A public purchasing agency supplies the stores of hospitals, relief depots and schools. Their pallets are wrapped by hand, often where no fixed machine fits. The agency invites tenders for a battery-driven robot that drives round a standing pallet and wraps it in stretch film. One trained storekeeper starts it, and a van moves it between sites. It works indoors on level concrete at 5 to 40 °C, on Euro pallets (1,200 × 800 mm) whose sides may be uneven. Maintenance crews must be able to buy wear parts on the open market. EN 415-6 applies.

| Need | Target or limit |
|---|---|
| Volume | 400 a year |
| Tender price | about €9,000 each |
| Film band | from 120 mm or less above the floor to 2,000 mm |
| Film roll | Ø250 × 500 mm, 76 mm core, 20 kg |
| Film tension | adjustable, up to 145 N |
| Driving speed; film lift speed | up to 80 m/min; up to 5 m/min |
| Steps in the load's side | 100 mm |
| Free lane round the load | 1,500 mm |
| Supply | 24 V, motors 500 W in all; charges from 100–240 V |
| Work per charge | 60 pallets, 2 min driving each |
| Working height | 2,700 mm at most |
| In the van | 2,800 long × 1,500 wide × 1,300 mm high |
| Making ready for the van | one person, 150 N hand force at most |
| Mass without film | 400 kg at most |
| Lifting | truck forks 100 × 35 mm, 410 mm between centres |
| Contact with a person | stops before its bumper's yield is used up |
| Foot under the descending film carrier | 150 N at most |

The designer's answer:

**What the pallet and the film ask**

The film tips the robot most at the top of the load. With the 530 mm brake roller centred 1.98 m up, 145 N gives 287 Nm of tipping moment. The planned mass is 316 kg, or 336 kg with a roll. Rolling resistance at 2% is 66 N; with the film's drag the robot needs 211 N to drive.

**1. Following the load without a steering motor**

A scanner with a steering motor, or with two separately driven wheels, would follow any outline. Either adds a drive and its controller to a €9,000 machine, even if the safety scanner of section 11 could also find the load. I choose a sprung feeler wheel that steers the front wheels directly. One bought transaxle drives both rear wheels through a differential.

- The feeler runs 830 mm from the steering axis, on an arm that leads by 24°, so it touches the load 338 mm ahead of the axis. A spring presses it on with 83 to 96 N.
- This should follow a 150 mm step and clear a Euro pallet's corners by 120 mm, both still to be tested.
- Along a straight side, feeler to left flank takes 1,259 mm.

**2. Keeping the nose down**

The mast stands at the rear, so weight must lie ahead of the drive axle. The two lead-acid batteries sit 275 mm ahead of it. They cost less than lithium, and their weight is useful. The nose deck is 25 mm plate, about 30 kg. With a full roll an estimated 660 N rests on the steered wheels, 680 mm ahead. That resists rearing with 449 Nm, against 287 Nm. Pulling away must add less than the 162 Nm between them; the controller's ramp is still to be worked out.

**3. A mast that folds**

The carriage's trolley is about 0.6 m tall and travels 1,655 mm on 2.27 m of rail. A rigid mast cannot enter the van. A telescopic one needs a second set of guides and a second lifting stage. The whole mast therefore folds forward by 80° on two pivots, 722 mm up.

- Four M10 bolts lock its foot 552 mm below the pivots. They keep the mast from folding forward. Film that pulls its top rearward presses the foot on the chassis's rear wall, with 145 × 1.257 / 0.552 = 330 N.
- Two 1,400 N gas springs pass 18.6 mm from the pivot line and hold the unlocked mast upright with 52 Nm.

**4. Lifting the film**

A belt with a free-running gearmotor needs a holding brake. A self-locking worm gearmotor needs none. It drives an 08B roller chain, which any bearing dealer stocks. The trolley's fork only rests on the chain anchor, so the motor cannot press the carriage down on a foot. A sensor ends the descent when the fork lifts off.

**5. Braking the film**

An electric brake needs power and control on the moving carriage. A spring, a lined plate and a steel disc on the roller need neither. The spring gives 40.7 N/mm, and its nut has room to squeeze it by 2 to 14 mm. At full squeeze, 570 N × 0.35 friction × 33.5 mm / 35 mm would give about 190 N in the film. A spring of 30.5 N/mm would end at 143 N, with nothing left for a lining that grips less. A ring bonded on the sleeve's thread stops the nut where 145 N is measured, by this sum at 10.6 mm. With the lever off, sleeve and nut lift out, so that the ring can be set anew as the lining wears. A cam lever gives back 15 mm for threading.

**6. What each axis needs and has**

- **Drive:** needs 211 N. The transaxle's 35 Nm at the wheels' 150 mm radius gives 233 N. At 85 rpm the wheels run 80 m/min.
- **Lift:** an estimated 22 kg carriage and 20 kg roll need 412 N, or 11.8 Nm at the 28.5 mm sprocket radius. The gearmotor gives 20 Nm. That puts 37 MPa of shear in the plain 14 mm shaft, and 77 MPa if only the 11 mm beside the keyway count; C45 yields in shear at about 200 MPa.
- **Steering:** the feeler needs 83 N × 0.338 m = 28 Nm, which the spring supplies. Two 6205 bearings, 75 mm between centres, carry the post.
- **Mast fold:** by hand, an estimated 40 N at the mast's top.

**7. Making 400 a year**

- **Chassis, mast and carriage:** S235 plate and sheet, laser cut, bent and welded, because stamping dies would not pay. The mast column is welded from two angles, since so deep a channel strikes the press brake.
- **Rails:** extruded 6063 aluminium. One section serves both sides, turned end for end, and 1.8 km a year carries the die.
- **Most posts, pins and bushes:** turned. Press-fit bearing seats are masked before powder coating or plating.
- **Hood, motor cover, mast cap and bezel:** ABS, thermoformed over one-sided moulds. This asks for draft and a 3 mm wall; the larger openings are routed afterwards.
- **Bumper hoop:** 6 mm PP strip, bent hot.
- **Bought:** transaxle, gearmotor, chain, wheels, bearings, gas springs, batteries, charger, controller, safety relay and switches.

**8. Cables across moving joints**

- The main harness and lift lead are clipped to the left mast cheek, bend beside the pivot and continue inside the column.
- A conduit hangs in a free loop from control box to carriage, for the photocell and the fork's sensor.
- The tiller's button leads run down inside its stem.
- The emergency button and both bumper switches lie in two channels to a safety relay.

**9. Assembly**

1. Weld and coat the frames; clip the harness to the cheek.
2. Fit transaxle, drive wheels, steering bearings, fork and feeler.
3. Fit power plate, charger, batteries and isolator.
4. On the bench, fit gas springs, tensioner, rails and trolley to the mast, then sprocket, shaft and gearmotor, because the fork's closed eye does not pass the sprocket. Thread the chain through the eye, then close the rails with the top stop.
5. Pin and lock the upright mast, then bolt on the lower gas spring bars.
6. Fit hood and control box, bolt the built-up carriage to the trolley, then add tiller and bumper.

**10. Service**

The lower centre strips come off to tension the chain while the rails stay on. The isolator is reached through the hood's notch.

**11. Check against the brief**

- **Volume:** the chosen processes suit 400 a year; to be proved in production.
- **Price:** not costed. Feeler steering, the single transaxle, lead-acid batteries, the friction brake and die-free sheet work serve it; the safety scanner works against it.
- **Film band:** met, from under 100 mm to about 2.2 m.
- **Film roll:** core and weight met; the 82 mm cone seats the 76 mm core, and the lift has 20 Nm for the 11.8 Nm needed. Ø250 is not yet shown: lifted on, the roll passes the carriage's top bracket by only 1.3 mm and the brake's pressure plate by 1.4 mm. If real rolls vary by more, the spindle must move out.
- **Film tension:** to be tested; 145 N depends on the lining's friction. The spring has force for 190 N by the sum, and still for 145 N if the friction is only 0.27. The nut's ring holds it to 145 N only at the friction it was set at. At 80 m/min the brake takes up 193 W; how hot lining and disc get must be worked out.
- **Speeds:** 80 and 5 m/min by calculation; to be tested under load.
- **Steps and lane:** to be tested. Corners should need about 1,300 mm of lane.
- **Supply:** met: 24 V, 350 + 150 W, and a 100–240 V charger.
- **Work per charge:** to be tested. Two hours at 18 + 6 A take 48 of 90 Ah.
- **5 to 40 °C:** to be tested, for battery charge in the cold and for motor and brake heat at 40 °C.
- **Working height:** met. The mast is 2,410 mm high; with the carriage at its top the brake lever reaches about 2,475 mm, or 2,630 mm if it is switched off there.
- **In the van:** met, about 2,430 × 1,286 × 1,090 mm with the carriage down.
- **Hand force:** missed with a full roll. The roll must be off and the carriage down, and lifting 20 kg takes 196 N; a roll hoist must be added. The fold's 40 N is to be tested.
- **Mass:** 316 kg planned, and a tally of pieces comes to 343 kg. Both are under 400 kg; to be weighed.
- **Forks:** met; the pockets are 120 × 41 mm inside, 412 mm between centres.
- **Bumper:** missed. The 5 Nm brake through 27:1 gives 900 N at the wheels, so stopping from 80 m/min takes about 0.33 m. The steering plate stands only 164 mm behind the hoop's face. Even 50 m/min leaves no margin once switch travel and relay delay are added. A safety laser scanner on the nose's left corner, beside the tiller, must slow the robot to 30 m/min before the hoop touches; 336 kg × (0.5 m/s)² / 2 / 900 N then gives 0.05 m. It adds to the price, and what the tiller still hides from it must be checked.
- **Foot:** missed. The motor cannot push, but the carriage's own 412 N with a full roll can. A pressure-sensitive plate under the shelf must stop the lift first. Its travel must outlast the motor's run-down, and at the lowest stop the shelf's flanges are only 27 mm above the floor.
- **EN 415-6:** missed until bumper and foot protection are put right; the rest is to be assessed.
- **Wear parts:** partly missed. Chain, wheels and bearings are standard, but brake lining, guide pads and roller rubber are made to drawing. Catalogue parts must replace all three; their sizes may alter the disc and carriage.

Other weak spots remain. If the tiller is let go away from a load, the spring throws the feeler arm on its rubber buffer. A damper beside the spring must slow the arm, but leave it free while the robot wraps, or the robot would run wide at corners. It must be tested on 100 mm steps and on corners at 80 m/min. The robot must be started with the feeler touching the load. A sensor in the nose deck sees the arm from above while it rests on the buffer, and blocks the start. The driver board's supply and lift-motor plugs are alike, 77 mm apart, so each plug bears the name of its socket.

The scanner, the plate under the shelf, the roll hoist, the arm's damper and the three catalogue wear parts are not yet in the model that follows. All of them hold up its release.

design.py (build123d, millimetres) builds the pieces and their assembly, and ends with product, the parts list, where each made piece names the folder of its shop programs. Its other words: bodies: what moves as one, the first standing still; joins: how the copies of a body hold; joints: a tree, each at 0 in the pose drawn; stops: copies that meet at the end of a range; loops: pins that close a linkage; couples: gears, screws, belts and cables; followers: pushed along until they touch; rolls: how it runs on the floor; springs: their two ends; cables: drawn only; order: each copy with the way it comes from, and how far; show: about six seconds of the product at work; along: threaded on before the wire is fixed; carries: the load of its use; yearly: how many are made in a year; spec: the ratings, loads, sizes and flows of such a product; drives: what moves each axis; tools: tool points with their payload. Part 1 of 5:

FILE: design.py
"""Mobile pallet stretch wrapping robot with a lever-set film brake.

x to the rear, y to the robot's right, z up, from the floor under the drive axle.
Pieces of the chassis, mast and carriage share that origin; steering, feeler, tiller and turned pieces have their own.
"""
from functools import cache
from math import asin, cos, degrees, hypot, pi, radians, sin, tan

from build123d import *


UP, DOWN, REAR, AHEAD, RIGHT, LEFT = (0, 0, 1), (0, 0, -1), (1, 0, 0), (-1, 0, 0), (0, 1, 0), (0, -1, 0)
SIDES = (-1, 1)
PITCH = {3: 0.5, 4: 0.7, 5: 0.8, 6: 1, 8: 1.25, 10: 1.5, 12: 1.75}
WELD_NUTS, WELD_NUT_HOLE = {5: (10, 4), 6: (11, 5), 10: (17, 8)}, {5: 7, 6: 8, 10: 12.5}  # DIN 929: across flats and height; hole for the pilot

# Chassis
FRONT, SIDE, SKIRT_T, SKIRT_LOW, SKIRT_TOP = -468, 360, 5, 18, 193
FLOOR_Z, FLOOR_T = 70, 15
WALL_X, WALL_T, WALL_HALF, WALL_TOP = 124, 10, 285, 300
POCKET_Y, POCKET_W, POCKET_T, POCKET_LOW, POCKET_END = 206, 128, 4, 10, 188
CHEEK_Y, CHEEK_T, CHEEK_FRONT = 96, 12, 35
SEAT_Y, SEAT_Z, SEAT_T, SEAT_BOLT_X, AXLE_PAD = 245, 120, 8, 42, 12
DECK_Z, DECK_T, RIB_Y, RIB_T, RIB_TOP = 230, 25, 50, 10, 275  # with a full roll 660 N stand on the steered wheels
LOOM_HOLES = [(-325, 120), (325, 120), (-230, 130)]

# Drive wheels
WHEEL_D, WHEEL_W, RIM_D, WHEEL_Y, HUB_L, AXLE_D = 300, 56, 232, 298, 44, 25
AXLE_Z = WHEEL_D / 2

# Bumper
HOOP_FRONT, HOOP_R, HOOP_T, HOOP_LOW, HOOP_H = -1064, 200, 6, 12, 126
HOOP_SCREW_X, HOOP_SEAT_END, BUMPER_BRACKET_T = FRONT - 26, FRONT - 42, 5
SWITCH_X, SWITCH_Y, SWITCH_Z, SWITCH_BARREL, PLUNGER_TRAVEL = -680, 310, 70, 14, 5
STRIKER_X, STRIKER_T, STRIKER_GAP = SWITCH_X - 28, 2, 1

# Hood: rows from nose to tail: x at the rim, lean of the row, then (y, z) from below the rim up to the crown
COVER_WALL, HOOD_RIM, HOOD_LIP, ARCH_R = 3, 195, 220, 162
HOOD_NOSE, HOOD_NOSE_LEAN = -755, 16
HOOD_TAIL, HOOD_TAIL_LEAN, HOOD_FLANK = 150, -4, 1 / 20
HOOD_EAR = [(368, 170), (358, 370), (355, 430), (347, 448), (298, 470), (284, 488), (268, 556), (244, 581), (150, 582), (0, 582)]
HOOD_ROWS = [
    (HOOD_NOSE, HOOD_NOSE_LEAN, [(170, 170), (167, 220), (162, 265), (156, 285), (142, 315), (127, 328), (108, 338), (86, 346), (50, 352), (0, 354)]),
    (HOOD_NOSE, HOOD_NOSE_LEAN, [(310, 170), (304, 235), (294, 305), (274, 326), (246, 364), (220, 378), (196, 394), (162, 412), (95, 424), (0, 428)]),
    (-670, 8, [(335, 170), (326, 285), (321, 326), (302, 344), (280, 388), (254, 402), (229, 420), (192, 438), (115, 449), (0, 453)]),
    (-540, -6, [(356, 170), (348, 300), (345, 335), (326, 354), (306, 410), (278, 423), (250, 442), (208, 461), (125, 472), (0, 478)]),
    (-445, -9, [(366, 170), (358, 300), (355, 338), (337, 356), (316, 422), (286, 435), (255, 455), (212, 476), (130, 490), (0, 496)]),
    (-424, -9, [(366, 170), (359, 300), (356, 338), (338, 356), (317, 425), (287, 438), (256, 458), (213, 479), (130, 494), (0, 500)]),
    (-412, -5, [(358, 170), (344, 300), (341, 334), (336, 356), (317, 427), (287, 440), (256, 461), (213, 482), (130, 498), (0, 504)]),
    (-385, -5, [(360, 170), (346, 300), (342, 332), (337, 357), (318, 431), (287, 444), (256, 465), (214, 487), (130, 503), (0, 510)]),
    (-280, -5, [(364, 170), (349, 300), (345, 328), (339, 360), (319, 443), (287, 457), (257, 481), (216, 504), (130, 523), (0, 531)]),
    (-140, -4, [(368, 170), (361, 310), (359, 350), (343, 384), (318, 457), (286, 472), (258, 506), (221, 533), (130, 550), (0, 555)]),
    (0, -4, [(368, 170), (359, 350), (356, 410), (347, 428), (311, 467), (285, 484), (262, 537), (232, 563), (140, 571), (0, 573)]),
    (78, -4, [(368, 170), (358, 367), (355, 427), (347, 444), (302, 469), (284, 487), (266, 551), (241, 576), (149, 579), (0, 580)]),
    (116, -4, HOOD_EAR),
    (HOOD_TAIL, HOOD_TAIL_LEAN, HOOD_EAR),
    (HOOD_TAIL, HOOD_TAIL_LEAN, [(347, 170), (342, 298), (336, 416), (330, 434), (284, 455), (265, 480), (250, 545), (235, 561), (148, 562), (0, 562)]),
]
NOTCH_FRONT, NOTCH_FLARE, NOTCH_NARROW, NOTCH_WIDE, NOTCH_LOW, NOTCH_STEP, NOTCH_Z = -148, -55, 128, 200, 155, 113, 505
HOOD_BRACKET_T, HOOD_BRACKET_Y, TAIL_SCREW_Z, NOSE_SCREW_Z, HOOD_HOLE = 3, 205, 278, 255, 8
CHARGE_LAMP_Y, CHARGE_LAMP_Z, CHARGE_LAMP_HOLE = 237, 250, 8.5

# Batteries and electrics
BATTERY_L, BATTERY_W, BATTERY_H, BATTERY_X, TRAY_T, TRAY_PLAY, STRAP_T = 345, 175, 225, -275, 2, 2.5, 3
BATTERY_Y, BATTERY_TOP = BATTERY_W / 2 + 4.2, FLOOR_Z + TRAY_T + BATTERY_H
POLE_X, POLE_Y, POLE_H = 145, 55, 15
ISOLATOR_X, ISOLATOR_Z, ISOLATOR_BRACKET_T, STUD_Y, STUD_END = -108, 440, 4, 11, -48  # a hand reaches it through the hood's notch
PLATE_Y, PLATE_T = -205, 2
CONTROLLER_AT, CONTACTOR_AT, FUSE_AT, BRANCH_AT, DRIVER_AT, RELAY_AT = (-255, 150), (-385, 160), (-395, 275), (-372, 310), (-250, 268), (-250, 356)
DRIVER_W, DRIVER_H, BOARD_T, BOARD_INSET, STANDOFF_L = 120, 100, 1.6, 5, 12
DRIVER_SOCKETS = {"supply": (-46, 10), "lift motor": (24, 42), "harness": (-28, -32), "safety relay": (38, -32), "contactor": (-42, -43), "left bumper": (-26, -43),
                  "right bumper": (-10, -43), "charger": (4, -43), "tiller": (17, -43), "controller": (34, -43), "arm sensor": (-46, -16)}
CHARGER_AT, INLET_AT, EARTH_AT, EARTH_LUG_T = (-310, 265), (248, 160), (265, 240), 1.5
INLET_W, INLET_H = 27, 19.5  # body of a flanged IEC 60320 C14 inlet
HARNESS_D, LIFT_LEAD_D, JOG_LEAD_D, CLIP_FOOT, CLIP_W, CLIP_T, CLIP_TAP = 10, 8, 3, 6, 10, 0.8, (4, 9)
HARNESS_CLIPS_AT, TILLER_CLIP_AT = [(41, 472), (91, 685)], (-710, -130)

# Steering: the spring presses the feeler on the load with 83 to 96 N, by its anchor hole
STEER_X, STEER_RIGHT, STEER_LEFT = -680, 43, 22
HEAD_D, HEAD_LOW, HEAD_L = 65, 165, 90
CASTOR_D, CASTOR_W, CASTOR_Y, CASTOR_HUB, CASTOR_BORE = 125, 40, 40, 50, 20
FORK_Z, FORK_T, POST_D, POST_NECK, FRONT_AXLE_D = 150, 10, 40, 32, 24
TAIL_R, TAIL_HALF, FINGER_HALF, STOP_R, STOP_D, STOP_GAP = 100, 16, 26, 120, 20, 6
ARM_BUFFER_R, ARM_BUFFER_D, ARM_BUFFER_L, ARM_STOP_W, ARM_STOP_T = 300, 40, 30, 50, 12
ARM_SENSOR_R, ARM_SENSOR_L, ARM_SENSOR_GAP = 230, 45, 2  # it looks down on the arm, which passes under it and cannot strike it
ANCHORS = [(-520, -275), (-541, -271), (-498, -280)]
SPRING_POST_D, SPRING_POST_L, POST_GROOVE = 16, 36, 12
STEER_SPRING = dict(wire=4, outer=35, active_coils=36, free_length=202)

# Feeler: its lead of 24 degrees follows a step of 150 mm in the load's side, and the robot's flank clears a Euro pallet's corners by 120 mm
FEELER_ANGLE, FEELER_R, FEELER_D, FEELER_W, FEELER_Z, FEELER_LOW, FEELER_HIGH = 114, 830, 260, 80, 40, 20, 140
ARM_W, ARM_H, ARM_WALL, TUBE_R = 40, 30, 3, 4
ARM_LINE = [(36, FORK_Z + ARM_H / 2), (545, FORK_Z + ARM_H / 2), (630, 250), (FEELER_R + 40, 250)]
ARM_BOLTS, SPACER_D = [(102, 0), (172, 0)], 20  # both screws stand clear of the deck at full left lock
FEELER_PIN_D, FEELER_BORE, BOSS_D, BOSS_L, CLAMP_Z = 20, 15, 36, 40, 25
BOSS_Z = ARM_LINE[-1][1] + ARM_H / 2
FEELER_HUB = BOSS_Z - ARM_H - FEELER_HIGH - 10
FEELER_PIN_L = BOSS_Z + BOSS_L - FEELER_LOW - 10

# Tiller, from its pivot
TILLER_PIVOT, TILLER_SWING, TILLER_PIN_D, LUG_GAP, LUG_T = (-190, 185), 60, 12, 57, 6
STEM_W, STEM_H, STEM_WALL, STEM_X, STEM_LOW, STEM_KNEE, STEM_LEAN, STEM_UPPER = 50, 25, 2, -10, 195, 425, 22, 368
SOCKET_T, SOCKET_TOP = 3, 221
LUG_FRONT, CATCH_D, CATCH_TRAVEL, CATCH_L = -26, 6, 6, 26
TILLER_ANCHOR, TILLER_HOOK, HOOK_D, PIN_GROOVE = (36, 32), (0, 183), 12, 9
TILLER_SPRING = dict(wire=3.5, outer=25, active_coils=30, free_length=152)
GRIP_D, GRIP_WALL, GRIP_R, GRIP_HALF, GRIP_H, GRIP_DROP, GRIP_SLANT = 18, 1.5, 45, 205, 125, 26, 45
BUTTON_CAP_T, BUTTON_Y, PILOT_D = 1.5, 12, 2.8

# Mast
MAST_FRONT, MAST_BACK, MAST_HALF, MAST_TOP, HEIGHT = -58, 128, 100, 2350, 2410
MAST_MID = (MAST_FRONT + MAST_BACK) / 2
COLUMN_T, COLUMN_LOW, PIVOT_X, PIVOT_Z, FOLD = 3, 525, 106, 722, 80
BUSH_D, BUSH_L = 18, 4.6
# Two gas springs in the column hold the unlocked mast upright, carry most of its weight as it folds, and let it lie on its stop: (x, z) of their eyes
STRUT_Y, STRUT_LOW, STRUT_HIGH, STRUT_FORCE, STRUT_STROKE, STRUT_TUBE_L = 63, (88, 592), (85, 1222), 1400, 250, 345
EYE_D, EYE_W, STRUT_BAR_W, STRUT_BAR_T, STRUT_BOLT_ZS = 12, 12, 40, 15, (-142, -242)
COLUMN_SEAM = 40  # the column is welded from two angles, as a channel so deep strikes the brake
SPINE_T, SPINE_LOW, SPINE_WEB, SPINE_HALF, FOOT_T, HEAD_PLATE_T = 4, 76, 38, 42, 8, 4
LOCK_Y, LOCK_ZS, EAR_HALF = 114, (150, 190), 130
RAIL_LOW, RAIL_TOP, RAIL_IN, RAIL_OUT, RAIL_NOSE, RAIL_FOOT, RAIL_TOE = 90, 2362, 62, 97, 187, 5, 47
GROOVE_X, GROOVE_W, GROOVE_Y = 156, 26.4, 85
RAIL_SCREW_Y, RAIL_SCREWS, RAIL_SCREW_PITCH = 55, 10, 246
RAIL_HOLE = 5.8  # ISO 273 coarse for M5; the strips' M4 screws pass holes of the same drill
RAIL_MID = (RAIL_LOW + RAIL_TOP) / 2
RAIL_FACE = MAST_BACK + RAIL_FOOT
STRIP_T, STRIP_GAP = 1.5, 4  # the slot between the strips keeps fingers from the chain
STRIP_PITCH, STRIP_SCREW_PITCH = 1082, 470
STRIP_SCREW_ZS = [RAIL_MID - STRIP_PITCH / 2 + k * STRIP_SCREW_PITCH for k in (-1, 0, 1)]
TOP_STOP_LOW, TOP_STOP_T, KEEPER_Z, KEEPER_PITCH, KEEPER_T = RAIL_LOW + 2 * STRIP_PITCH, 5, 2304, 36, 12
BUFFER_X, BUFFER_Y, BUFFER_D, BUFFER_L, STOP_LUG_T = 155, -40, 30, 20, 8

# Lift. Chain and sprockets: ISO 606 08B-1
CHAIN_PITCH, TEETH, CHAIN_SPAN, CHAIN_ROLLER, CHAIN_H, CHAIN_IN, CHAIN_OUT = 12.7, 14, 168, 8.5, 11.8, 7.8, 14.2
PITCH_R = CHAIN_PITCH / 2 / sin(pi / TEETH)
LIFT_X, LIFT_Z = 83, 2275
IDLER_Z = LIFT_Z - CHAIN_SPAN * CHAIN_PITCH
LIFT_DOWN, LIFT_UP = 425, 1230
CHAIN_PIN, ANCHOR_PIN, ANCHOR_LINKS, ANCHOR_T, ANCHOR_HALF, ANCHOR_ARM = 4.45, 111, 3, 10, 23, 20
CHAIN_PIN_L, CHAIN_CLIP = 17, 3.9  # over the pins, and what a connecting link adds on its clip's side
ANCHOR_X, ANCHOR_Z = LIFT_X + PITCH_R, LIFT_Z - (ANCHOR_PIN + ANCHOR_LINKS / 2) * CHAIN_PITCH
TOOTH_W, SENSOR_L, SENSOR_GAP, SENSOR_BRACKET_Y, SENSOR_BRACKET_T = 7.2, 26, 0.8, 12, 4
GEAR_FLANGE, GEAR_L, QUILL_INSET, TENSION_Y, TENSION_FLATS = 8, 72, 2, 26, 12
SHAFT_START, SHAFT_SHOULDER, SHAFT_END, SHAFT_TAP = -168, -22, 97, (6, 15)
LIFT_KEYS = [(14, -136), (16, -9)]
CUP_FLANGE, CUP_SCREW_R, CUP_FLOAT = 5, 28, 2.5
CAM_X, CAM_W, CAM_H, CAM_HALF, CAM_BEVEL, CAM_RISE, LIMIT_Y, SWITCH_TRAVEL = 126, 12, 6, 21, 60, 36, 21.5, 4.5
LAMP_Z = 2230

# Motor cover and cap: (y, z, corner radius) seen from behind; (half width, y, corner radius) seen from above
POD_SIDE = [(-80, 1950), (-322, 1988, 88), (-230, 2420), (-80, 2420)]
POD_HALF, POD_DRAFT, POD_KNEE, POD_TIP, POD_EDGE = 94, 4, -215, (52, -330), 10
CAP_SIDE = [(-249, 2330), (-232, HEIGHT, 34), (-50, HEIGHT, 400), (101, 2376, 12), (104, 2330)]
CAP_PLAN = [(92, 130), (95, -MAST_HALF, 300), (88, -205, 200), (72, -280)]
CAP_SEAM, CAP_STEP = -86, 2  # the part over the motor lies a step under the part over the mast
CAP_POSTS, POD_BRACKET_T = [(0, -125), (70, -125)], 2.5

# Control box
BOX_X, BOX_Z, BOX_W, BOX_H, BOX_DEPTH, BOX_T = -31, 1286, 190, 414, 90, 1.5
BEZEL_W, BEZEL_H, BEZEL_DEPTH = 206, 430, 26
PANEL_W, PANEL_H, PANEL_T, PANEL_SINK, FOIL_T = 148, 354, 2, 6, 0.6
WINDOW_W, WINDOW_H, WINDOW_R, PANEL_SCREW_X, PANEL_SCREW_Z = 120, 326, 6, 68, 169
BUTTON_XS, BUTTON_Z, BUTTON_HOLE = (-40, -2, 34), -136, 22.5  # IEC 60947-5-1 panel holes
LOGIC_W, LOGIC_H, LOGIC_Z = 100, 130, 30
LOGIC_SOCKETS = {"harness": (-12, -56), "lower limit": (-39, -44), "upper limit": (-24, -44), "tooth sensor": (-10, -44), "lamp": (2, -44), "key": (21, -56),
                 "reset": (32, -56), "emergency": (39, -46), "photocell": (-30, 56), "keypad": (0, 56)}
GLAND_Y, GLAND_Z, GLAND_PLATE_T, LOOM_AT = -128, 1441, 4, (-10, 1230)
HANGER_X, HANGER_Y, HANGER_Z = 88, -162, 1376

# Carriage
TROLLEY_X, TROLLEY_T, TROLLEY_HALF, TROLLEY_LOW, TROLLEY_TOP = 196, 4, 107, 452, 1045
ROLLER_ZS, PAD_ZS = (526, 1015), (553, 975)
PAD_L, PAD_PLAY = 15, 0.3  # a set screw moves each pad 2.7 mm either way
TONGUE_T, LIFT_FORK_T, LIFT_FORK_TIP, LIFT_FORK_END, LIFT_FORK_EYE = 6, 8, 96, 131, 15
TONGUE_Z = ANCHOR_Z + (ANCHOR_ARM + LIFT_FORK_T) / 2
BACK_T, BACK_HALF, BOLT_Y, BOLT_ZS, DOUBLER_Z, DOUBLER_T = 6, 99, 64, (555, 963), 880, 4
SHELF_Z, SHELF_T, SHELF_END = 476, 4, 428
SHELF_PAD_T = 8
BRACKET_Z, BRACKET_T, CONDUIT_AT = 1027, 5, (228, -146)
ROLLER_AT, ROLLER_D, ROLLER_LOW, ROLLER_L, CORE_D, CORE_WALL = (312, 80), 70, 484, 530, 60, 3
IDLER_AT, IDLER_D, IDLER_WALL, IDLER_GAP, IDLER_PLAY = (400, 84), 30, 1.5, 6, 0.3
IDLER_L = BRACKET_Z - BRACKET_T - SHELF_Z
PLUG_LIP, PLUG_L, IDLER_TAP, SPINDLE_TAP = 3, 20, (6, 14), (8, 18)
SPINDLE_AT, SPINDLE_D, SPINDLE_WALL, SPINDLE_PIN_D, SPINDLE_L = (376, -79), 22, 2, 16, 385
CONE_D, CONE_L, KNOB_D, KNOB_L, CONE_BUSH = 82, 52, 74, 76, 10  # for the 76 mm film core
ROD_D, ROD_FLATS, ROD_TOP, ROD_SLOT = 15, 12, 1224, 6
ROD_JOINT, SPIGOT_D, SPIGOT_L = 1030, 10, 24
HOUSING_D, HOUSING_L, HOUSING_SCREW_R = 65, 16, 28
DISC_D, DISC_L, LINING_T, PRESSER_T = 88, 22, 3, 8
DISC_Z = BRACKET_Z + HOUSING_L
CENTRING_D, CENTRING_L, SPRING_SEAT_T = 25, 3, 1
PRESSER_Z = DISC_Z + DISC_L + LINING_T
SPRING_Z = PRESSER_Z + PRESSER_T + SPRING_SEAT_T
NUT_Z, NUT_D, NUT_L, SLEEVE_L, SLEEVE_HEAD, SLEEVE_THREAD = 1140, 40, 14, 53, 28, 32
NUT_STOP_L, NUT_DOWN = 6, 2.6  # the nut's way down to its stop, as drawn
CAM_WASHER_T = 3
LEVER_TIP, LEVER_DROOP, LEVER_W, LEVER_GRIP_L = (179, -97), 33, 13, 125
LEVER_Z, LEVER_T, LEVER_TURN, CAM_ON, CAM_OFF = 1213, 5, 45, 33, 18
# The nut has room to squeeze the spring by 2 to 14 mm, 80 to 570 N, for 27 to 190 N of film tension; its stop is set at 145 N,
# and drawn for a friction of 0.35. The lever's cam gives back 15 mm, and the spring then carries only sleeve and nut
BRAKE_SPRING = dict(wire=5, outer=36, active_coils=5.25, free_length=71)
CELL_X, CELL_Y, CELL_Z, CELL_BRACKET_T = 228, 66, 1128, 2


def aim(point, way=UP):
    """A place at the point, whose z runs that way."""
    way = Vector(way).normalized()
    across = Vector(0, 1, 0) if abs(way.X) > 0.9 else Vector(1, 0, 0)
    return Plane(point, x_dir=across - way * across.dot(way), z_dir=way).location


def polar(radius, angle):
    return radius * cos(radians(angle)), radius * sin(radians(angle))


def hood_x(x, lean, z, inset=0):
    """Where the flat nose or tail of the hood lies at height z."""
    return x + (z - HOOD_RIM) * tan(radians(lean)) + (inset if x < 0 else -inset) / cos(radians(lean))


def pod_half(y):
    return POD_HALF + (y + MAST_HALF) * tan(radians(POD_DRAFT))


# Frames of the sub-assemblies
FLIP = Rot(180, 0, 0)
STEER = Pos(STEER_X, 0, 0) * Rot(0, 0, -STEER_RIGHT)
FEELER = STEER * Rot(0, 0, FEELER_ANGLE)
FEELER_PIN = FEELER * Pos(FEELER_R, 0, FEELER_Z + 10)
KNOB = FEELER * aim((FEELER_R, FEELER_PIN_D / 2, BOSS_Z + CLAMP_Z), RIGHT)
TILLER = STEER * Pos(TILLER_PIVOT[0], 0, TILLER_PIVOT[1])
STEM_TOP = Pos(STEM_X, 0, STEM_KNEE) * Rot(0, STEM_LEAN, 0) * Pos(0, 0, STEM_UPPER)
STEM_LINE = [(STEM_X, STEM_LOW), (STEM_X, STEM_KNEE), (STEM_TOP.position.X, STEM_TOP.position.Z)]
SOCKET_X = STEM_X - STEM_H / 2 - SOCKET_T
SOCKET_HEEL = TILLER_ANCHOR[0] - TILLER_PIN_D / 2
TILLER_PINS = [(0, 0), TILLER_ANCHOR]
CATCH_HOLE = Rot(0, -TILLER_SWING, 0) * aim((SOCKET_HEEL + CATCH_D / 2 + 0.2, 0, TILLER_ANCHOR[1]), LEFT)
CATCH = TILLER * CATCH_HOLE * Pos(0, 0, LUG_GAP / 2)
FINGER_ASIDE, TAIL_ASIDE = (degrees(asin((half + STOP_D / 2) / STOP_R)) for half in (FINGER_HALF + STOP_GAP, TAIL_HALF))
STOP = STEER * Pos(*polar(STOP_R, FEELER_ANGLE - FINGER_ASIDE), DECK_Z)  # it stops the spring's tail at left lock, and the feeler's finger behind the buffer's stroke
ARM_BUFFER = FEELER * aim((ARM_BUFFER_R, -ARM_W / 2 - ARM_BUFFER_L, ARM_LINE[0][1]), RIGHT)
ARM_SENSOR = FEELER * Pos(ARM_SENSOR_R, 0, FORK_Z + ARM_H + ARM_SENSOR_GAP)
TAIL_ANGLE = FEELER_ANGLE - FINGER_ASIDE - STEER_RIGHT - STEER_LEFT - TAIL_ASIDE
SPRING_RISE = (DECK_Z - DECK_T - FORK_Z) / 2
SPRING_POSTS = [STEER * Pos(*polar(TAIL_R, TAIL_ANGLE), FORK_Z), aim((*ANCHORS[0], DECK_Z - DECK_T), DOWN)]
WHEELS = [aim((0, s * WHEEL_Y, AXLE_Z), (0, s, 0)) * Rot(0, 0, -28) for s in SIDES]
CASTORS = [STEER * aim((0, s * CASTOR_Y, CASTOR_D / 2), (0, s, 0)) for s in SIDES]
BATTERIES = [Pos(BATTERY_X, s * BATTERY_Y, FLOOR_Z + TRAY_T) * Rot(0, 0, 90 + 90 * s) for s in SIDES]
TRAY_PADS = [battery * aim((a * BATTERY_L / 2, b * BATTERY_W / 2, 16), (a, b, 0)) for battery in BATTERIES for a, b in ((-1, 0), (1, 0), (0, -1))]
POLES = [battery * Pos(s * POLE_X, -POLE_Y, BATTERY_H) for battery in BATTERIES for s in SIDES]
ISOLATOR = Pos(ISOLATOR_X, 0, ISOLATOR_Z)
CONTROLLER, CONTACTOR, FUSE, BRANCH, DRIVER, RELAY = (aim((x, PLATE_Y, z), LEFT) for x, z in (CONTROLLER_AT, CONTACTOR_AT, FUSE_AT, BRANCH_AT, DRIVER_AT, RELAY_AT))
CHARGER, INLET, EARTH = Pos(*CHARGER_AT, FLOOR_Z), aim((WALL_X, *INLET_AT), REAR), aim((WALL_X - WALL_T, *EARTH_AT), AHEAD)
CHARGE_LAMP = aim((hood_x(HOOD_TAIL, HOOD_TAIL_LEAN, CHARGE_LAMP_Z), CHARGE_LAMP_Y, CHARGE_LAMP_Z), (1, 0, -tan(radians(HOOD_TAIL_LEAN))))
BUMPER_SIDES = [Pos(0, 0, 2 * SWITCH_Z) * FLIP, Location()]
BUMPER_SWITCHES = [aim((SWITCH_X, s * SWITCH_Y, SWITCH_Z), (0, -s, 0)) for s in SIDES]
STRUT_WAY = Vector(STRUT_HIGH[0] - STRUT_LOW[0], 0, STRUT_HIGH[1] - STRUT_LOW[1])
STRUTS = [aim((STRUT_LOW[0], s * STRUT_Y, STRUT_LOW[1]), STRUT_WAY) for s in SIDES]
STRUT_BARS = [Pos(x, s * STRUT_Y, z) * Rot(0, 0, 90 - 90 * s) * turn for (x, z), turn in ((STRUT_LOW, Location()), (STRUT_HIGH, FLIP)) for s in SIDES]
HARNESS_CLIPS = [aim((x, CHEEK_T - CHEEK_Y, z), RIGHT) for x, z in HARNESS_CLIPS_AT]
TILLER_CLIP = aim((*TILLER_CLIP_AT, DECK_Z - DECK_T), DOWN)
LIFT = aim((LIFT_X, 0, LIFT_Z), RIGHT)
TENSIONER = aim((LIFT_X, 0, IDLER_Z), RIGHT)
GEARMOTOR, CUP = aim((LIFT_X, -MAST_HALF, LIFT_Z), LEFT), LIFT * Pos(0, 0, MAST_HALF)
QUILL_END = GEARMOTOR * Pos(0, 0, GEAR_L - QUILL_INSET)
LIMITS = [aim((SPINE_WEB + SPINE_T, LIMIT_Y, TONGUE_Z + s * (travel + CAM_RISE + 10)), REAR) for s, travel in zip(SIDES, (LIFT_DOWN, LIFT_UP))]
SWITCH_CAMS = [Pos(CAM_X, (TONGUE_T + CAM_H) / 2, TONGUE_Z + s * CAM_RISE) for s in SIDES]
COUNTER, LAMP = aim((LIFT_X, TOOTH_W / 2 + SENSOR_GAP, LIFT_Z - PITCH_R), RIGHT), aim((MAST_FRONT, 0, LAMP_Z), AHEAD)
SEAT_SENSOR = Pos(ANCHOR_X, 5 - ANCHOR_HALF, ANCHOR_Z + ANCHOR_ARM / 2 + SENSOR_GAP)
STOP_LUG_ZS = (SPINE_LOW + FOOT_T + BUFFER_L + LIFT_DOWN, TROLLEY_TOP - 15)
BUFFERS = [Pos(BUFFER_X, BUFFER_Y, SPINE_LOW + FOOT_T), aim((BUFFER_X, BUFFER_Y, STOP_LUG_ZS[1] + STOP_LUG_T + LIFT_UP + BUFFER_L), DOWN)]
STRIPS = [Pos(RAIL_FACE + STRIP_T / 2, 0, z) * Rot(0, 0, angle) for z in (0, STRIP_PITCH) for angle in (0, 180)]
END_FOR_END = Pos(0, 0, 2 * RAIL_MID) * FLIP
BOX = aim((BOX_X, -MAST_HALF - BOX_DEPTH, BOX_Z), LEFT)
PANEL = BOX * Pos(0, 0, COVER_WALL)
BUTTONS = [Pos(x, BUTTON_Z, PANEL_T + FOIL_T) for x in BUTTON_XS]
BOX_REAR = BOX_X + BOX_W / 2
GLAND = aim((BOX_REAR + GLAND_PLATE_T, GLAND_Y, GLAND_Z), REAR)
FITTINGS = [aim((HANGER_X, HANGER_Y, HANGER_Z), DOWN), aim((*CONDUIT_AT, BRACKET_Z - BRACKET_T), DOWN)]
BRAKE = Pos(*ROLLER_AT, 0) * Rot(0, 0, LEVER_TURN)
LEVER_HANDLE = Pos(*LEVER_TIP) * Rot(0, 0, -LEVER_DROOP)
ROLLER_ENDS = [BRAKE * Pos(0, 0, ROLLER_LOW), BRAKE * Pos(0, 0, ROLLER_LOW + ROLLER_L - PLUG_L)]
IDLER_ENDS = [aim((*IDLER_AT, SHELF_Z)), aim((*IDLER_AT, SHELF_Z + IDLER_L), DOWN)]
SPINDLE = Pos(*SPINDLE_AT, SHELF_Z) * Rot(0, 0, -85)
CELL = aim((CELL_X, CELL_Y, CELL_Z), RIGHT)

# Screw patterns: each place is the seat of a head, and gives the holes of the pieces under it
AXLE_BOLTS = [Pos(a * SEAT_BOLT_X, s * SEAT_Y, SEAT_Z + AXLE_PAD) for s in SIDES for a in SIDES]
HOOP_SCREWS, STRIKER_SCREWS = ([aim((x, s * (SIDE + HOOP_T), SWITCH_Z + a * z), (0, s, 0)) for s in SIDES for a in SIDES] for x, z in ((HOOP_SCREW_X, 22), (STRIKER_X - 15, 10)))
TAIL_SCREWS = [aim((hood_x(HOOD_TAIL, HOOD_TAIL_LEAN, TAIL_SCREW_Z), s * HOOD_BRACKET_Y, TAIL_SCREW_Z), (1, 0, -tan(radians(HOOD_TAIL_LEAN)))) for s in SIDES]
NOSE_SCREWS = [aim((hood_x(HOOD_NOSE, HOOD_NOSE_LEAN, NOSE_SCREW_Z), s * 25, NOSE_SCREW_Z), (-1, 0, tan(radians(HOOD_NOSE_LEAN)))) for s in SIDES]
PLATE_SCREWS = [Pos(x, PLATE_Y - 75, FLOOR_Z + PLATE_T) for x in (-425, -200)]
CHARGER_EARS = [Pos(a * 115, b * 35, 3) for a in SIDES for b in SIDES]
CONTROLLER_EARS, CONTACTOR_EARS, FUSE_EARS, BRANCH_EARS, RELAY_EARS, INLET_EARS = ([Pos(s * x, 0, 4) for s in SIDES] for x in (63, 36, 42, 27, 45, 20))
UNIT_SCREWS = [unit * ear for unit, ears in ((CONTROLLER, CONTROLLER_EARS), (CONTACTOR, CONTACTOR_EARS), (FUSE, FUSE_EARS), (BRANCH, BRANCH_EARS), (RELAY, RELAY_EARS)) for ear in ears]
ISOLATOR_EARS, LIMIT_EARS, CELL_EARS = ([Pos(0, s * y, z) for s in SIDES] for y, z in ((29, 5), (23, 4), (20, 18)))
DRIVER_HOLES, LOGIC_HOLES = ([Pos(a * (w / 2 - BOARD_INSET), b * (h / 2 - BOARD_INSET), BOARD_T) for a in SIDES for b in SIDES] for w, h in ((DRIVER_W, DRIVER_H), (LOGIC_W, LOGIC_H)))
DRIVER_BOARD, LOGIC_BOARD = DRIVER * Pos(0, 0, STANDOFF_L - PLATE_T), PANEL * Pos(0, LOGIC_Z, PANEL_T - STANDOFF_L) * Rot(0, 180, 0)
BOARD_SCREWS = [DRIVER_BOARD * p for p in DRIVER_HOLES] + [LOGIC_BOARD * p for p in LOGIC_HOLES]
BUTTON_CAP_SCREWS = [aim((STEM_H / 2 + BUTTON_CAP_T, s * 16, -26), REAR) for s in SIDES]
JOG_BUTTONS = [Pos(0, s * BUTTON_Y, 2 * BUTTON_CAP_T) * Rot(0, 0, 90) for s in SIDES]
PIVOTS = [aim((PIVOT_X, s * (CHEEK_Y + BUSH_L), PIVOT_Z), (0, s, 0)) for s in SIDES]
LOCK_BOLTS = [aim((MAST_BACK, s * LOCK_Y, z), REAR) for s in SIDES for z in LOCK_ZS]
STRUT_PINS = [bar * aim((0, -EYE_W / 2, 0), LEFT) for bar in STRUT_BARS]
STRUT_BOLTS = [bar * aim((0, EYE_W / 2 + STRUT_BAR_T + t, z), RIGHT) for bar, t in zip(STRUT_BARS, (CHEEK_T, CHEEK_T, SPINE_T, SPINE_T)) for z in STRUT_BOLT_ZS]
RAIL_ROW = [aim((RAIL_FACE, RAIL_SCREW_Y, RAIL_MID + (k - (RAIL_SCREWS - 1) / 2) * RAIL_SCREW_PITCH), REAR) for k in range(RAIL_SCREWS)]
RAIL_ROWS = RAIL_ROW + [END_FOR_END * p for p in RAIL_ROW]
TOP_STOP_SCREWS = [p * Pos(0, 0, TOP_STOP_T) for p in RAIL_ROWS if p.position.Z > TOP_STOP_LOW]
STRIP_SCREWS = [aim((RAIL_FACE + STRIP_T, s * RAIL_SCREW_Y, z + rise), REAR) for s in SIDES for rise in (0, STRIP_PITCH) for z in STRIP_SCREW_ZS]
KEEPER_SCREWS = [aim((RAIL_FACE + TOP_STOP_T, 0, KEEPER_Z + k * KEEPER_PITCH), REAR) for k in (-1, 0, 1)]
GEAR_EARS = [Pos(x, s * 48, GEAR_FLANGE) for x in (-84, 22) for s in SIDES]
CUP_EARS = [Pos(*polar(CUP_SCREW_R, a), CUP_FLANGE) for a in (60, 180, 300)]
TENSION_SCREWS = [Pos(LIFT_X, s * TENSION_Y, IDLER_Z + TENSION_FLATS / 2) for s in SIDES]
POD_SCREWS = [aim((MAST_MID - pod_half(-118), -118, z), (-1, -tan(radians(POD_DRAFT)), 0)) for z in (2020, 2165, 2310)]
CAP_SCREWS = [Pos(*p, HEIGHT - CAP_STEP) for p in CAP_POSTS]
BOX_SCREWS = [aim((x, -MAST_HALF - BOX_T, BOX_Z + s * 150), LEFT) for x in (-36, 16) for s in SIDES]
PANEL_SCREWS = [Pos(s * PANEL_SCREW_X, k * PANEL_SCREW_Z, PANEL_T + FOIL_T) for s in SIDES for k in (-1, 0, 1)]
GLAND_PLATE_SCREWS = [aim((BOX_REAR + GLAND_PLATE_T, *p), REAR) for p in ((GLAND_Y + 8, 1474), (GLAND_Y + 8, 1366), (HANGER_Y, HANGER_Z + 22))]
ROLLER_SCREWS, PAD_SCREWS = ([aim((GROOVE_X, s * TROLLEY_HALF, z), (0, s, 0)) for s in SIDES for z in zs] for zs in (ROLLER_ZS, PAD_ZS))
CAM_EARS = [aim((1.5, -TONGUE_T - CAM_H / 2, s * 10), LEFT) for s in SIDES]
CAM_SCREWS = [cam * ear for cam in SWITCH_CAMS for ear in CAM_EARS]
CARRIAGE_BOLTS = [aim((TROLLEY_X + BACK_T, s * BOLT_Y, z), REAR) for s in SIDES for z in BOLT_ZS]
BRACKET_SCREWS = [aim((TROLLEY_X + BACK_T + BRACKET_T, y, 998), REAR) for y in (-80, -20, 30)]
ROD_SCREWS = [aim((*polar(15, a), -SHELF_T), DOWN) for a in (-LEVER_TURN, 180 - LEVER_TURN)]
HOUSING_SCREWS = [aim((*polar(HOUSING_SCREW_R, a), -BRACKET_T), DOWN) for a in (15, 135, 255)]
IDLER_SCREWS = [aim((*IDLER_AT, SHELF_Z - SHELF_T), DOWN), aim((*IDLER_AT, BRACKET_Z))]
CELL_FOOT_SCREWS = [Pos(CELL_X, CELL_Y - y, BRACKET_Z + CELL_BRACKET_T) for y in (14, 28)]
CONE_SCREWS = [aim((SPINDLE_D / 2 + 25, 0, z), REAR) for z in (17, 31)]
KNOB_SCREW = aim((-SPINDLE_D / 2 - 25, 0, KNOB_L / 2), AHEAD)
DISC_SCREW = aim((21.5, 0, 8), REAR)
AXLE_HOLE, CLAMP_HOLE, LEVER_HOLE = (aim((0, d / 2, z), RIGHT) for d, z in ((POST_D, CASTOR_D / 2), (BOSS_D, CLAMP_Z), (ROD_D, LEVER_Z)))
LEVER_PIN, LEVER_PIN_L = aim((0, 0.02 - ROD_D / 2, LEVER_Z), LEFT), 16
SPIGOT_PIN = aim((0, ROD_D / 2, ROD_JOINT - SPIGOT_L / 2), RIGHT)
SLEEVE_PIN = aim((SLEEVE_HEAD / 2, 0, SLEEVE_L - 5), REAR)
STEM_END = Pos(STEM_UPPER, 0, 0) * Rot(0, 90, 0)
STEM_PILOTS = [STEM_END * p for p in BUTTON_CAP_SCREWS]
STEM_VENTS = [STEM_END * aim((0, s * STEM_W / 2, -GRIP_DROP - GRIP_H), (0, s, 0)) for s in SIDES]  # vent the welded grip loops


def hooked(spring, a, b, groove, pins):
    """Hangs a spring over two grooved pins that run that way; gives its place and its two ends."""
    over = (b.position - a.position).normalized() * (groove + spring["wire"] + 0.1) / 2
    ends = a.position - over, b.position + over
    spring["fitted_length"] = (ends[1] - ends[0]).length
    return Plane(ends[0], x_dir=Vector(pins).cross(over), z_dir=over).location, ends


STEER_SPRING_AT, STEER_SPRING_ENDS = hooked(STEER_SPRING, *(p * Pos(0, 0, SPRING_RISE) for p in SPRING_POSTS), POST_GROOVE, UP)
TILLER_SPRING_AT, TILLER_SPRING_ENDS = hooked(TILLER_SPRING, *(TILLER * Pos(x, 0, z) for x, z in (TILLER_ANCHOR, TILLER_HOOK)), PIN_GROOVE, TILLER.y_axis.direction)
BRAKE_SPRING["fitted_length"] = NUT_Z - SPRING_Z


# ---------------------------------------------------------------- sketches and features

ON, UNDER = (Align.CENTER, Align.CENTER, Align.MIN), (Align.CENTER, Align.CENTER, Align.MAX)
CUT = Mode.SUBTRACT


def corners(points):
    """A sketch through (u, v) or (u, v, size): a corner radius, or a chamfer if the size is negative."""
    with BuildSketch(mode=Mode.PRIVATE) as shape:
        flat = [p[:2] for p in points]
        clockwise = sum(a[0] * b[1] - b[0] * a[1] for a, b in zip(flat, flat[1:] + flat[:1])) < 0
        Polygon(*(flat[::-1] if clockwise else flat), align=None)
        for u, v, size in (p for p in points if len(p) > 2):
            (fillet if size > 0 else chamfer)(shape.vertices().sort_by_distance((u, v, 0))[0], abs(size))
    return shape.sketch


def oblong(u0, u1, v0, v1, *radius):
    return corners([(u0, v0, *radius), (u1, v0, *radius), (u1, v1, *radius), (u0, v1, *radius)])


def both_sides(half, across=0):
    """An outline from its half, mirrored in its first or second coordinate."""
    return half + [(*p[:across], -p[across], *p[across + 1:]) for p in half[::-1] if p[across]]


def folded(line, t, radius=None):
    """The section of a bent sheet: one face runs along the line, the metal lies to its left."""
    radius = radius or t
    ways = [(Vector(b) - Vector(a)).normalized() for a, b in zip(line, line[1:])]
    near, far = [], []
    for point, a, b in zip(line, ways[:1] + ways, ways + ways[-1:]):
        other = Vector(point) + Vector(-a.Y - b.Y, a.X + b.X) * (t / (1 + a.dot(b)))
        radii = [(), ()] if a is b else [(radius + t,), (radius,)][::1 if a.cross(b).Z > 0 else -1]
        near.append((*point, *radii[0]))
        far.append((other.X, other.Y, *radii[1]))
    return corners(near + far[::-1])


def at_x(x):
    """The plane (y, z) at x, facing the rear."""
    return Plane.YZ.offset(x)


def at_y(y):
    """The plane (x, z) at y, facing left."""
    return Plane.XZ.offset(-y)


def at_z(z):
    return Plane.XY.offset(z)


def half_section(points):
    """The sketch of a turned piece, from (diameter, z) or (diameter, z, corner size)."""
    return Plane.XZ * corners([(d / 2, *rest) for d, *rest in points])


def tapped_end(d, z, depth):
    """Points of a blind tapped hole, from the drill's tip to its mouth at z; depth runs along +z."""
    way, core = (1 if depth > 0 else -1), round(d - PITCH[d] + 0.01, 1)
    floor = z + depth + way * 3 * PITCH[d]
    return [(0, floor + way * 0.3 * core), (core, floor), (core, z + depth), (d, z + depth), (d, z)]


def holes(places, d, depth):
    """Holes from each place down its z."""
    with Locations(*places):
        Cylinder(d / 2, depth, align=UNDER, mode=CUT)


def boss(place, d, length, mode=Mode.ADD):
    """A cylinder from the place up its z."""
    with Locations(place):
        Cylinder(d / 2, length, align=ON, mode=mode)


def hexagon(across_flats):
    return corners([polar(across_flats / 2 / cos(pi / 6), a) for a in range(0, 360, 60)])


def slot(length, width):
    with BuildSketch(mode=Mode.PRIVATE) as shape:
        SlotOverall(length, width, rotation=90)
    return shape.sketch


def tube(outside, inside, length):
    with BuildPart() as piece:
        Cylinder(outside / 2, length, align=ON)
        if inside:
            Hole(inside / 2)
    return piece.part


def leg(line, k):
    """Leg k of a mitred tube along a line in (x, z): its place, its length and the mitres at its ends."""
    ways = [Vector(b[0] - a[0], 0, b[1] - a[1]) for a, b in zip(line, line[1:])]
    rises = [degrees(asin(w.Z / w.length)) for w in ways]
    before, after = rises[max(k - 1, 0)], rises[min(k + 1, len(ways) - 1)]
    return Pos(line[k][0], 0, line[k][1]) * Rot(0, -rises[k], 0), ways[k].length, (rises[k] - before) / 2, (rises[k] - after) / 2


def box_tube(line, k, w, h, wall):
    _, length, start, end = leg(line, k)
    with BuildPart() as piece:
        with BuildSketch(at_x(-h)):
            RectangleRounded(w, h, TUBE_R)
            RectangleRounded(w - 2 * wall, h - 2 * wall, TUBE_R - wall, mode=CUT)
        extrude(amount=length + 2 * h)
        split(bisect_by=Plane((0, 0, 0), z_dir=(1, 0, -tan(radians(start)))))
        split(bisect_by=Plane((length, 0, 0), z_dir=(-1, 0, tan(radians(end)))))
    return piece.part


# ---------------------------------------------------------------- covers

def flowing(points):
    """Place and heading at each half step of the smooth line that rounds off a line of points."""
    points = [points[0] * 2 - points[1], *points[1:-1], points[-1] * 2 - points[-2]]
    line = [((points[0] + points[1]) / 2, points[1] - points[0])]
    for a, b, c in zip(points, points[1:], points[2:]):
        line += [((a + b * 6 + c) / 8, c - a), ((b + c) / 2, c - b)]
    return line


def poles(points):
    """The poles of the parabolas that run through points, three by three."""
    return [p * 2 - (points[k - 1] + points[k + 1]) / 2 if k % 2 else p for k, p in enumerate(points)]


@cache
def hood_body(inset=0):
    """The hood's outer body, or the one that lies inset under its skin."""
    rows = [flowing([Vector(x + (z - HOOD_RIM) * tan(radians(lean)), y, z) for y, z in both_sides(half)]) for x, lean, half in HOOD_ROWS]
    lines = []
    for line in zip(*rows):
        places, headings = zip(*line)
        lines.append([p - across.cross(along).normalized() * inset for (p, along), (across, _) in zip(flowing(places), flowing(headings))])
    for k in (0, -1):
        lines[k] = [Vector(p.X, p.Y, lines[k][0].Z) for p in lines[k]]
        lines[k][-1] += Vector(HOOD_TAIL - inset / cos(radians(HOOD_TAIL_LEAN)) + (lines[k][-1].Z - HOOD_RIM) * tan(radians(HOOD_TAIL_LEAN)) - lines[k][-1].X, 0, 0)
    net = [poles(row) for row in zip(*map(poles, lines))]
    skin = [Face.make_bezier_surface([row[j:j + 3] for row in net[i:i + 3]]) for i in range(0, len(net) - 1, 2) for j in range(0, len(lines) - 1, 2)]
    rim = lambda line: [Edge.make_bezier(*line[k:k + 3]) for k in range(0, len(line) - 1, 2)]
    sills = [Edge.make_line(row[0], row[-1]) for row in (net[0], net[-1])]
    flats = [rim(net[0]) + sills[:1], rim(net[-1]) + sills[1:], rim([row[0] for row in net]) + rim([row[-1] for row in net]) + sills]
    return Solid(Shell(skin + [Face(Wire(edges)) for edges in flats]))


# The hood is routed lying on its flat nose and on each flat flank; each opening is square to the face that it lies on
TAIL_TRIM = Plane((hood_x(HOOD_TAIL, HOOD_TAIL_LEAN, HOOD_LIP, COVER_WALL), 0, HOOD_LIP), x_dir=RIGHT, z_dir=(1, 0, -tan(radians(HOOD_NOSE_LEAN))))
SIDE_TRIMS = [Plane((0, s * SIDE, AXLE_Z), x_dir=(-s, 0, 0), z_dir=(0, s, -HOOD_FLANK)) for s in SIDES]
TRIM_DEPTH, TRIM_HALF = 25, 340
NOTCH_PLAN = both_sides([(200, NOTCH_WIDE), (NOTCH_FLARE, NOTCH_WIDE, 12), (NOTCH_FRONT, NOTCH_NARROW, 12)], 1)
NOTCH_REAR = both_sides([(NOTCH_LOW, -45), (NOTCH_LOW, NOTCH_STEP, 8), (NOTCH_LOW + 30, NOTCH_STEP + 10, 10), (NOTCH_WIDE, NOTCH_STEP + 150), (NOTCH_WIDE, NOTCH_STEP + 180)])


def tail_opening():
    with BuildSketch(mode=Mode.PRIVATE) as opening:
        add(corners(NOTCH_REAR))
        add(oblong(-TRIM_HALF, TRIM_HALF, -45, 0))
    return opening.sketch


def wheel_opening(side):
    with BuildSketch(mode=Mode.PRIVATE) as opening:
        Circle(ARCH_R)
        add(oblong(0, -side * 200, 0, HOOD_LIP - AXLE_Z))
        split(bisect_by=at_y(20), keep=Keep.BOTTOM)
    return opening.sketch


def make_hood():
    with BuildPart() as hood:
        add(hood_body())
        split(bisect_by=at_z(HOOD_RIM))
        add(hood_body(COVER_WALL), mode=CUT)
        extrude(at_z(NOTCH_Z) * corners(NOTCH_PLAN), 100, mode=CUT)
        extrude(TAIL_TRIM * tail_opening(), 120, both=True, mode=CUT)
        for s, plane in zip(SIDES, SIDE_TRIMS):
            extrude(plane * wheel_opening(s), TRIM_DEPTH, both=True, mode=CUT)
        holes([p * Pos(0, 0, 1) for p in TAIL_SCREWS + NOSE_SCREWS], HOOD_HOLE, 6)
        holes([CHARGE_LAMP * Pos(0, 0, 1)], CHARGE_LAMP_HOLE, 6)
    return hood.part


def creases(body):
    """The edges at which a body's faces meet at an angle."""
    sides = {}
    for face in body.faces():
        for edge in face.edges():
            sides.setdefault(edge, []).append(face.normal_at(edge @ 0.5))
    return [edge for edge, normals in sides.items() if normals[0].dot(normals[-1]) < 0.9]


def blended_body(side, plan, inset, taper, rounded):
    """What a side view and a plan have in common, with its creases blended."""
    with BuildPart() as body:
        with BuildSketch(at_x(MAST_MID)):
            add(corners(side))
            if inset:
                offset(amount=-inset)
        extrude(amount=120, both=True)
        with BuildSketch(at_z(side[0][1] - 10)):
            add(corners([(MAST_MID + w, *rest) for w, *rest in both_sides(plan)]))
            if inset:
                offset(amount=-inset)
        extrude(amount=HEIGHT + 30 - side[0][1], taper=taper, mode=Mode.INTERSECT)
        fillet([edge for edge in creases(body) if rounded(edge @ 0.5)], POD_EDGE - inset)
    return body.part


@cache
def pod_body(inset=0):
    plan = [(pod_half(-60), -60), (pod_half(POD_KNEE), POD_KNEE, 300), POD_TIP]
    return blended_body(POD_SIDE, plan, inset, 0, lambda p: p.Y < POD_SIDE[0][0] - 10 and p.Z < HEIGHT)

@cache
def cap_body(inset=0):
    seam = Plane((0, CAP_SEAM + inset, MAST_TOP), z_dir=(0, 1, -tan(radians(POD_DRAFT))))
    side = [(y, min(z, HEIGHT - CAP_STEP), *radius) for y, z, *radius in CAP_SIDE]
    plan = [(w - CAP_STEP * (y >= -MAST_HALF), y, *radius) for w, y, *radius in CAP_PLAN]
    over_mast, over_motor = (blended_body(*views, inset, POD_DRAFT, lambda p: p.Z > CAP_SIDE[0][1] + 6) for views in ((CAP_SIDE, CAP_PLAN), (side, plan)))
    with BuildPart() as body:
        add(over_mast.split(seam))
        fillet(body.faces().filter_by(seam)[0].edges().sort_by(Axis.Z)[1:], COVER_WALL + 1 - inset)
        add(over_motor.split(seam.offset(2 * COVER_WALL), keep=Keep.BOTTOM))
    return body.part


def make_motor_cover():
    with BuildPart() as cover:
        add(pod_body())
        add(pod_body(COVER_WALL), mode=CUT)
        split(bisect_by=at_y(-MAST_HALF - 0.5))
        split(bisect_by=at_z(MAST_TOP - 0.5), keep=Keep.BOTTOM)
        holes([p * Pos(0, 0, 1) for p in POD_SCREWS], 6, 6)
    return cover.part


def make_mast_cap():
    with BuildPart() as cap:
        add(cap_body())
        add(cap_body(COVER_WALL), mode=CUT)
        split(bisect_by=at_z(MAST_TOP + 0.5))
        holes(CAP_SCREWS, 6, 6)
    return cap.part


@cache
def bezel_body(inset=0):
    top = COVER_WALL + PANEL_SINK
    with BuildPart() as body:
        with BuildSketch(at_z(top - BEZEL_DEPTH - 8)):
            RectangleRounded(BEZEL_W + 1 - 2 * inset, BEZEL_H + 1 - 2 * inset, 12 - inset)
        extrude(amount=BEZEL_DEPTH + 8 - inset, taper=3)
        fillet(body.edges().group_by(Axis.Z)[-1], 8 - inset)
        with BuildSketch(at_z(COVER_WALL - inset)):
            RectangleRounded(PANEL_W + 4 + inset, PANEL_H + 4 + inset, 6 + inset / 2)
        extrude(amount=PANEL_SINK + 1, taper=-37, mode=CUT)
    return body.part


def make_bezel():
    with BuildPart() as bezel:
        add(bezel_body())
        add(bezel_body(COVER_WALL), mode=CUT)
        split(bisect_by=at_z(COVER_WALL + PANEL_SINK - BEZEL_DEPTH))
        with BuildSketch():
            RectangleRounded(WINDOW_W, WINDOW_H, WINDOW_R)
        extrude(amount=COVER_WALL, mode=CUT)
        holes([Pos(0, 0, COVER_WALL) * p for p in PANEL_SCREWS], 5, 8)
    return bezel.part


# ---------------------------------------------------------------- chassis

def make_floor():
    with BuildPart() as floor:
        inside, well = SIDE - SKIRT_T, -ARCH_R - 3
        outline = [(FRONT + SKIRT_T, inside, -8), (well, inside), (well, WALL_HALF, 10), (WALL_X - WALL_T, WALL_HALF)]
        extrude(at_z(FLOOR_Z - FLOOR_T) * corners(both_sides(outline, 1)), FLOOR_T)
        holes(PLATE_SCREWS + [CHARGER * p for p in CHARGER_EARS], 6, 20)
        holes([Pos(BATTERY_X, 0, FLOOR_Z)], 8, FLOOR_T)
    return floor.part


def make_skirt():
    with BuildPart() as skirt:
        extrude(at_z(SKIRT_LOW) * folded([(-100, SIDE), (FRONT, SIDE), (FRONT, -SIDE), (-100, -SIDE)], SKIRT_T), RIB_TOP)
        top = [(400, 320), (400, SKIRT_TOP), (335, SKIRT_TOP), (310, DECK_Z + 10), (130, DECK_Z + 10), (75, RIB_TOP + 8, 10)]
        extrude(at_x(FRONT) * corners(both_sides(top)), 400, mode=CUT)
        boss(aim((0, -400, AXLE_Z), RIGHT), 2 * ARCH_R, 800, CUT)
        holes([aim((FRONT, *p), AHEAD) for p in LOOM_HOLES], 16, SKIRT_T)
    return skirt.part


def make_rear_wall():
    with BuildPart() as wall:
        inner, outer, under, gap = POCKET_Y - POCKET_W / 2, POCKET_Y + POCKET_W / 2, FLOOR_Z - FLOOR_T, RAIL_SCREW_Y + 8
        outline = [(inner - 0.3, SKIRT_LOW), (inner - 0.3, under), (outer + 0.3, under), (outer + 0.3, SKIRT_LOW), (WALL_HALF, SKIRT_LOW),
                   (WALL_HALF, WALL_TOP, 10), (gap, WALL_TOP, 5), (gap, FLOOR_Z, 5)]
        extrude(at_x(WALL_X - WALL_T) * corners(both_sides(outline)), WALL_T)
        holes(LOCK_BOLTS, 10, 20)
        extrude(INLET * oblong(-INLET_W / 2 - 0.5, INLET_W / 2 + 0.5, -INLET_H / 2 - 0.5, INLET_H / 2 + 0.5, 2), -WALL_T, mode=CUT)  # IEC 60320 C14
        holes([EARTH], 5, WALL_T)
        holes([INLET * p for p in INLET_EARS], 3, 20)
    return wall.part


def make_fork_pocket():
    """Its lip meets the floor if the robot rocks back by 3 degrees."""
    with BuildPart() as pocket:
        half, top, start, lip = POCKET_W / 2, FLOOR_Z - FLOOR_T, FRONT + SKIRT_T, POCKET_END - 25
        extrude(at_x(start) * folded([(-half, top), (-half, POCKET_LOW), (half, POCKET_LOW), (half, top)], POCKET_T), lip - start)
        extrude(at_y(0) * corners([(WALL_X + 4, top), (lip, POCKET_LOW + 12), (lip, top)]), half, both=True, mode=CUT)
        extrude(at_z(POCKET_LOW) * corners(both_sides([(lip, half - 10), (POCKET_END, half - 36, 6)], 1)), POCKET_T)
    return pocket.part


def make_cheek():
    with BuildPart() as cheek:
        back, top = WALL_X - 1.5, PIVOT_Z + 16.5
        outline = [(CHEEK_FRONT, FLOOR_Z), (WALL_X - WALL_T, FLOOR_Z, -8), (WALL_X - WALL_T, WALL_TOP + 2), (back, WALL_TOP + 12),
                   (back, top, 16.5), (PIVOT_X - 24, top, 20), (CHEEK_FRONT, PIVOT_Z - 70, 30)]
        extrude(at_y(0) * corners(outline), CHEEK_T / 2, both=True)
        holes([aim((PIVOT_X, CHEEK_T / 2, PIVOT_Z), RIGHT)], 12, CHEEK_T)
        holes([Pos(0, CHEEK_T / 2 - CHEEK_Y, 0) * p for p in STRUT_BOLTS[2:4]], 10.5, CHEEK_T)
        holes([aim((x, CHEEK_T / 2, z), RIGHT) for x, z in HARNESS_CLIPS_AT], CLIP_TAP[0], CHEEK_T)
    return cheek.part
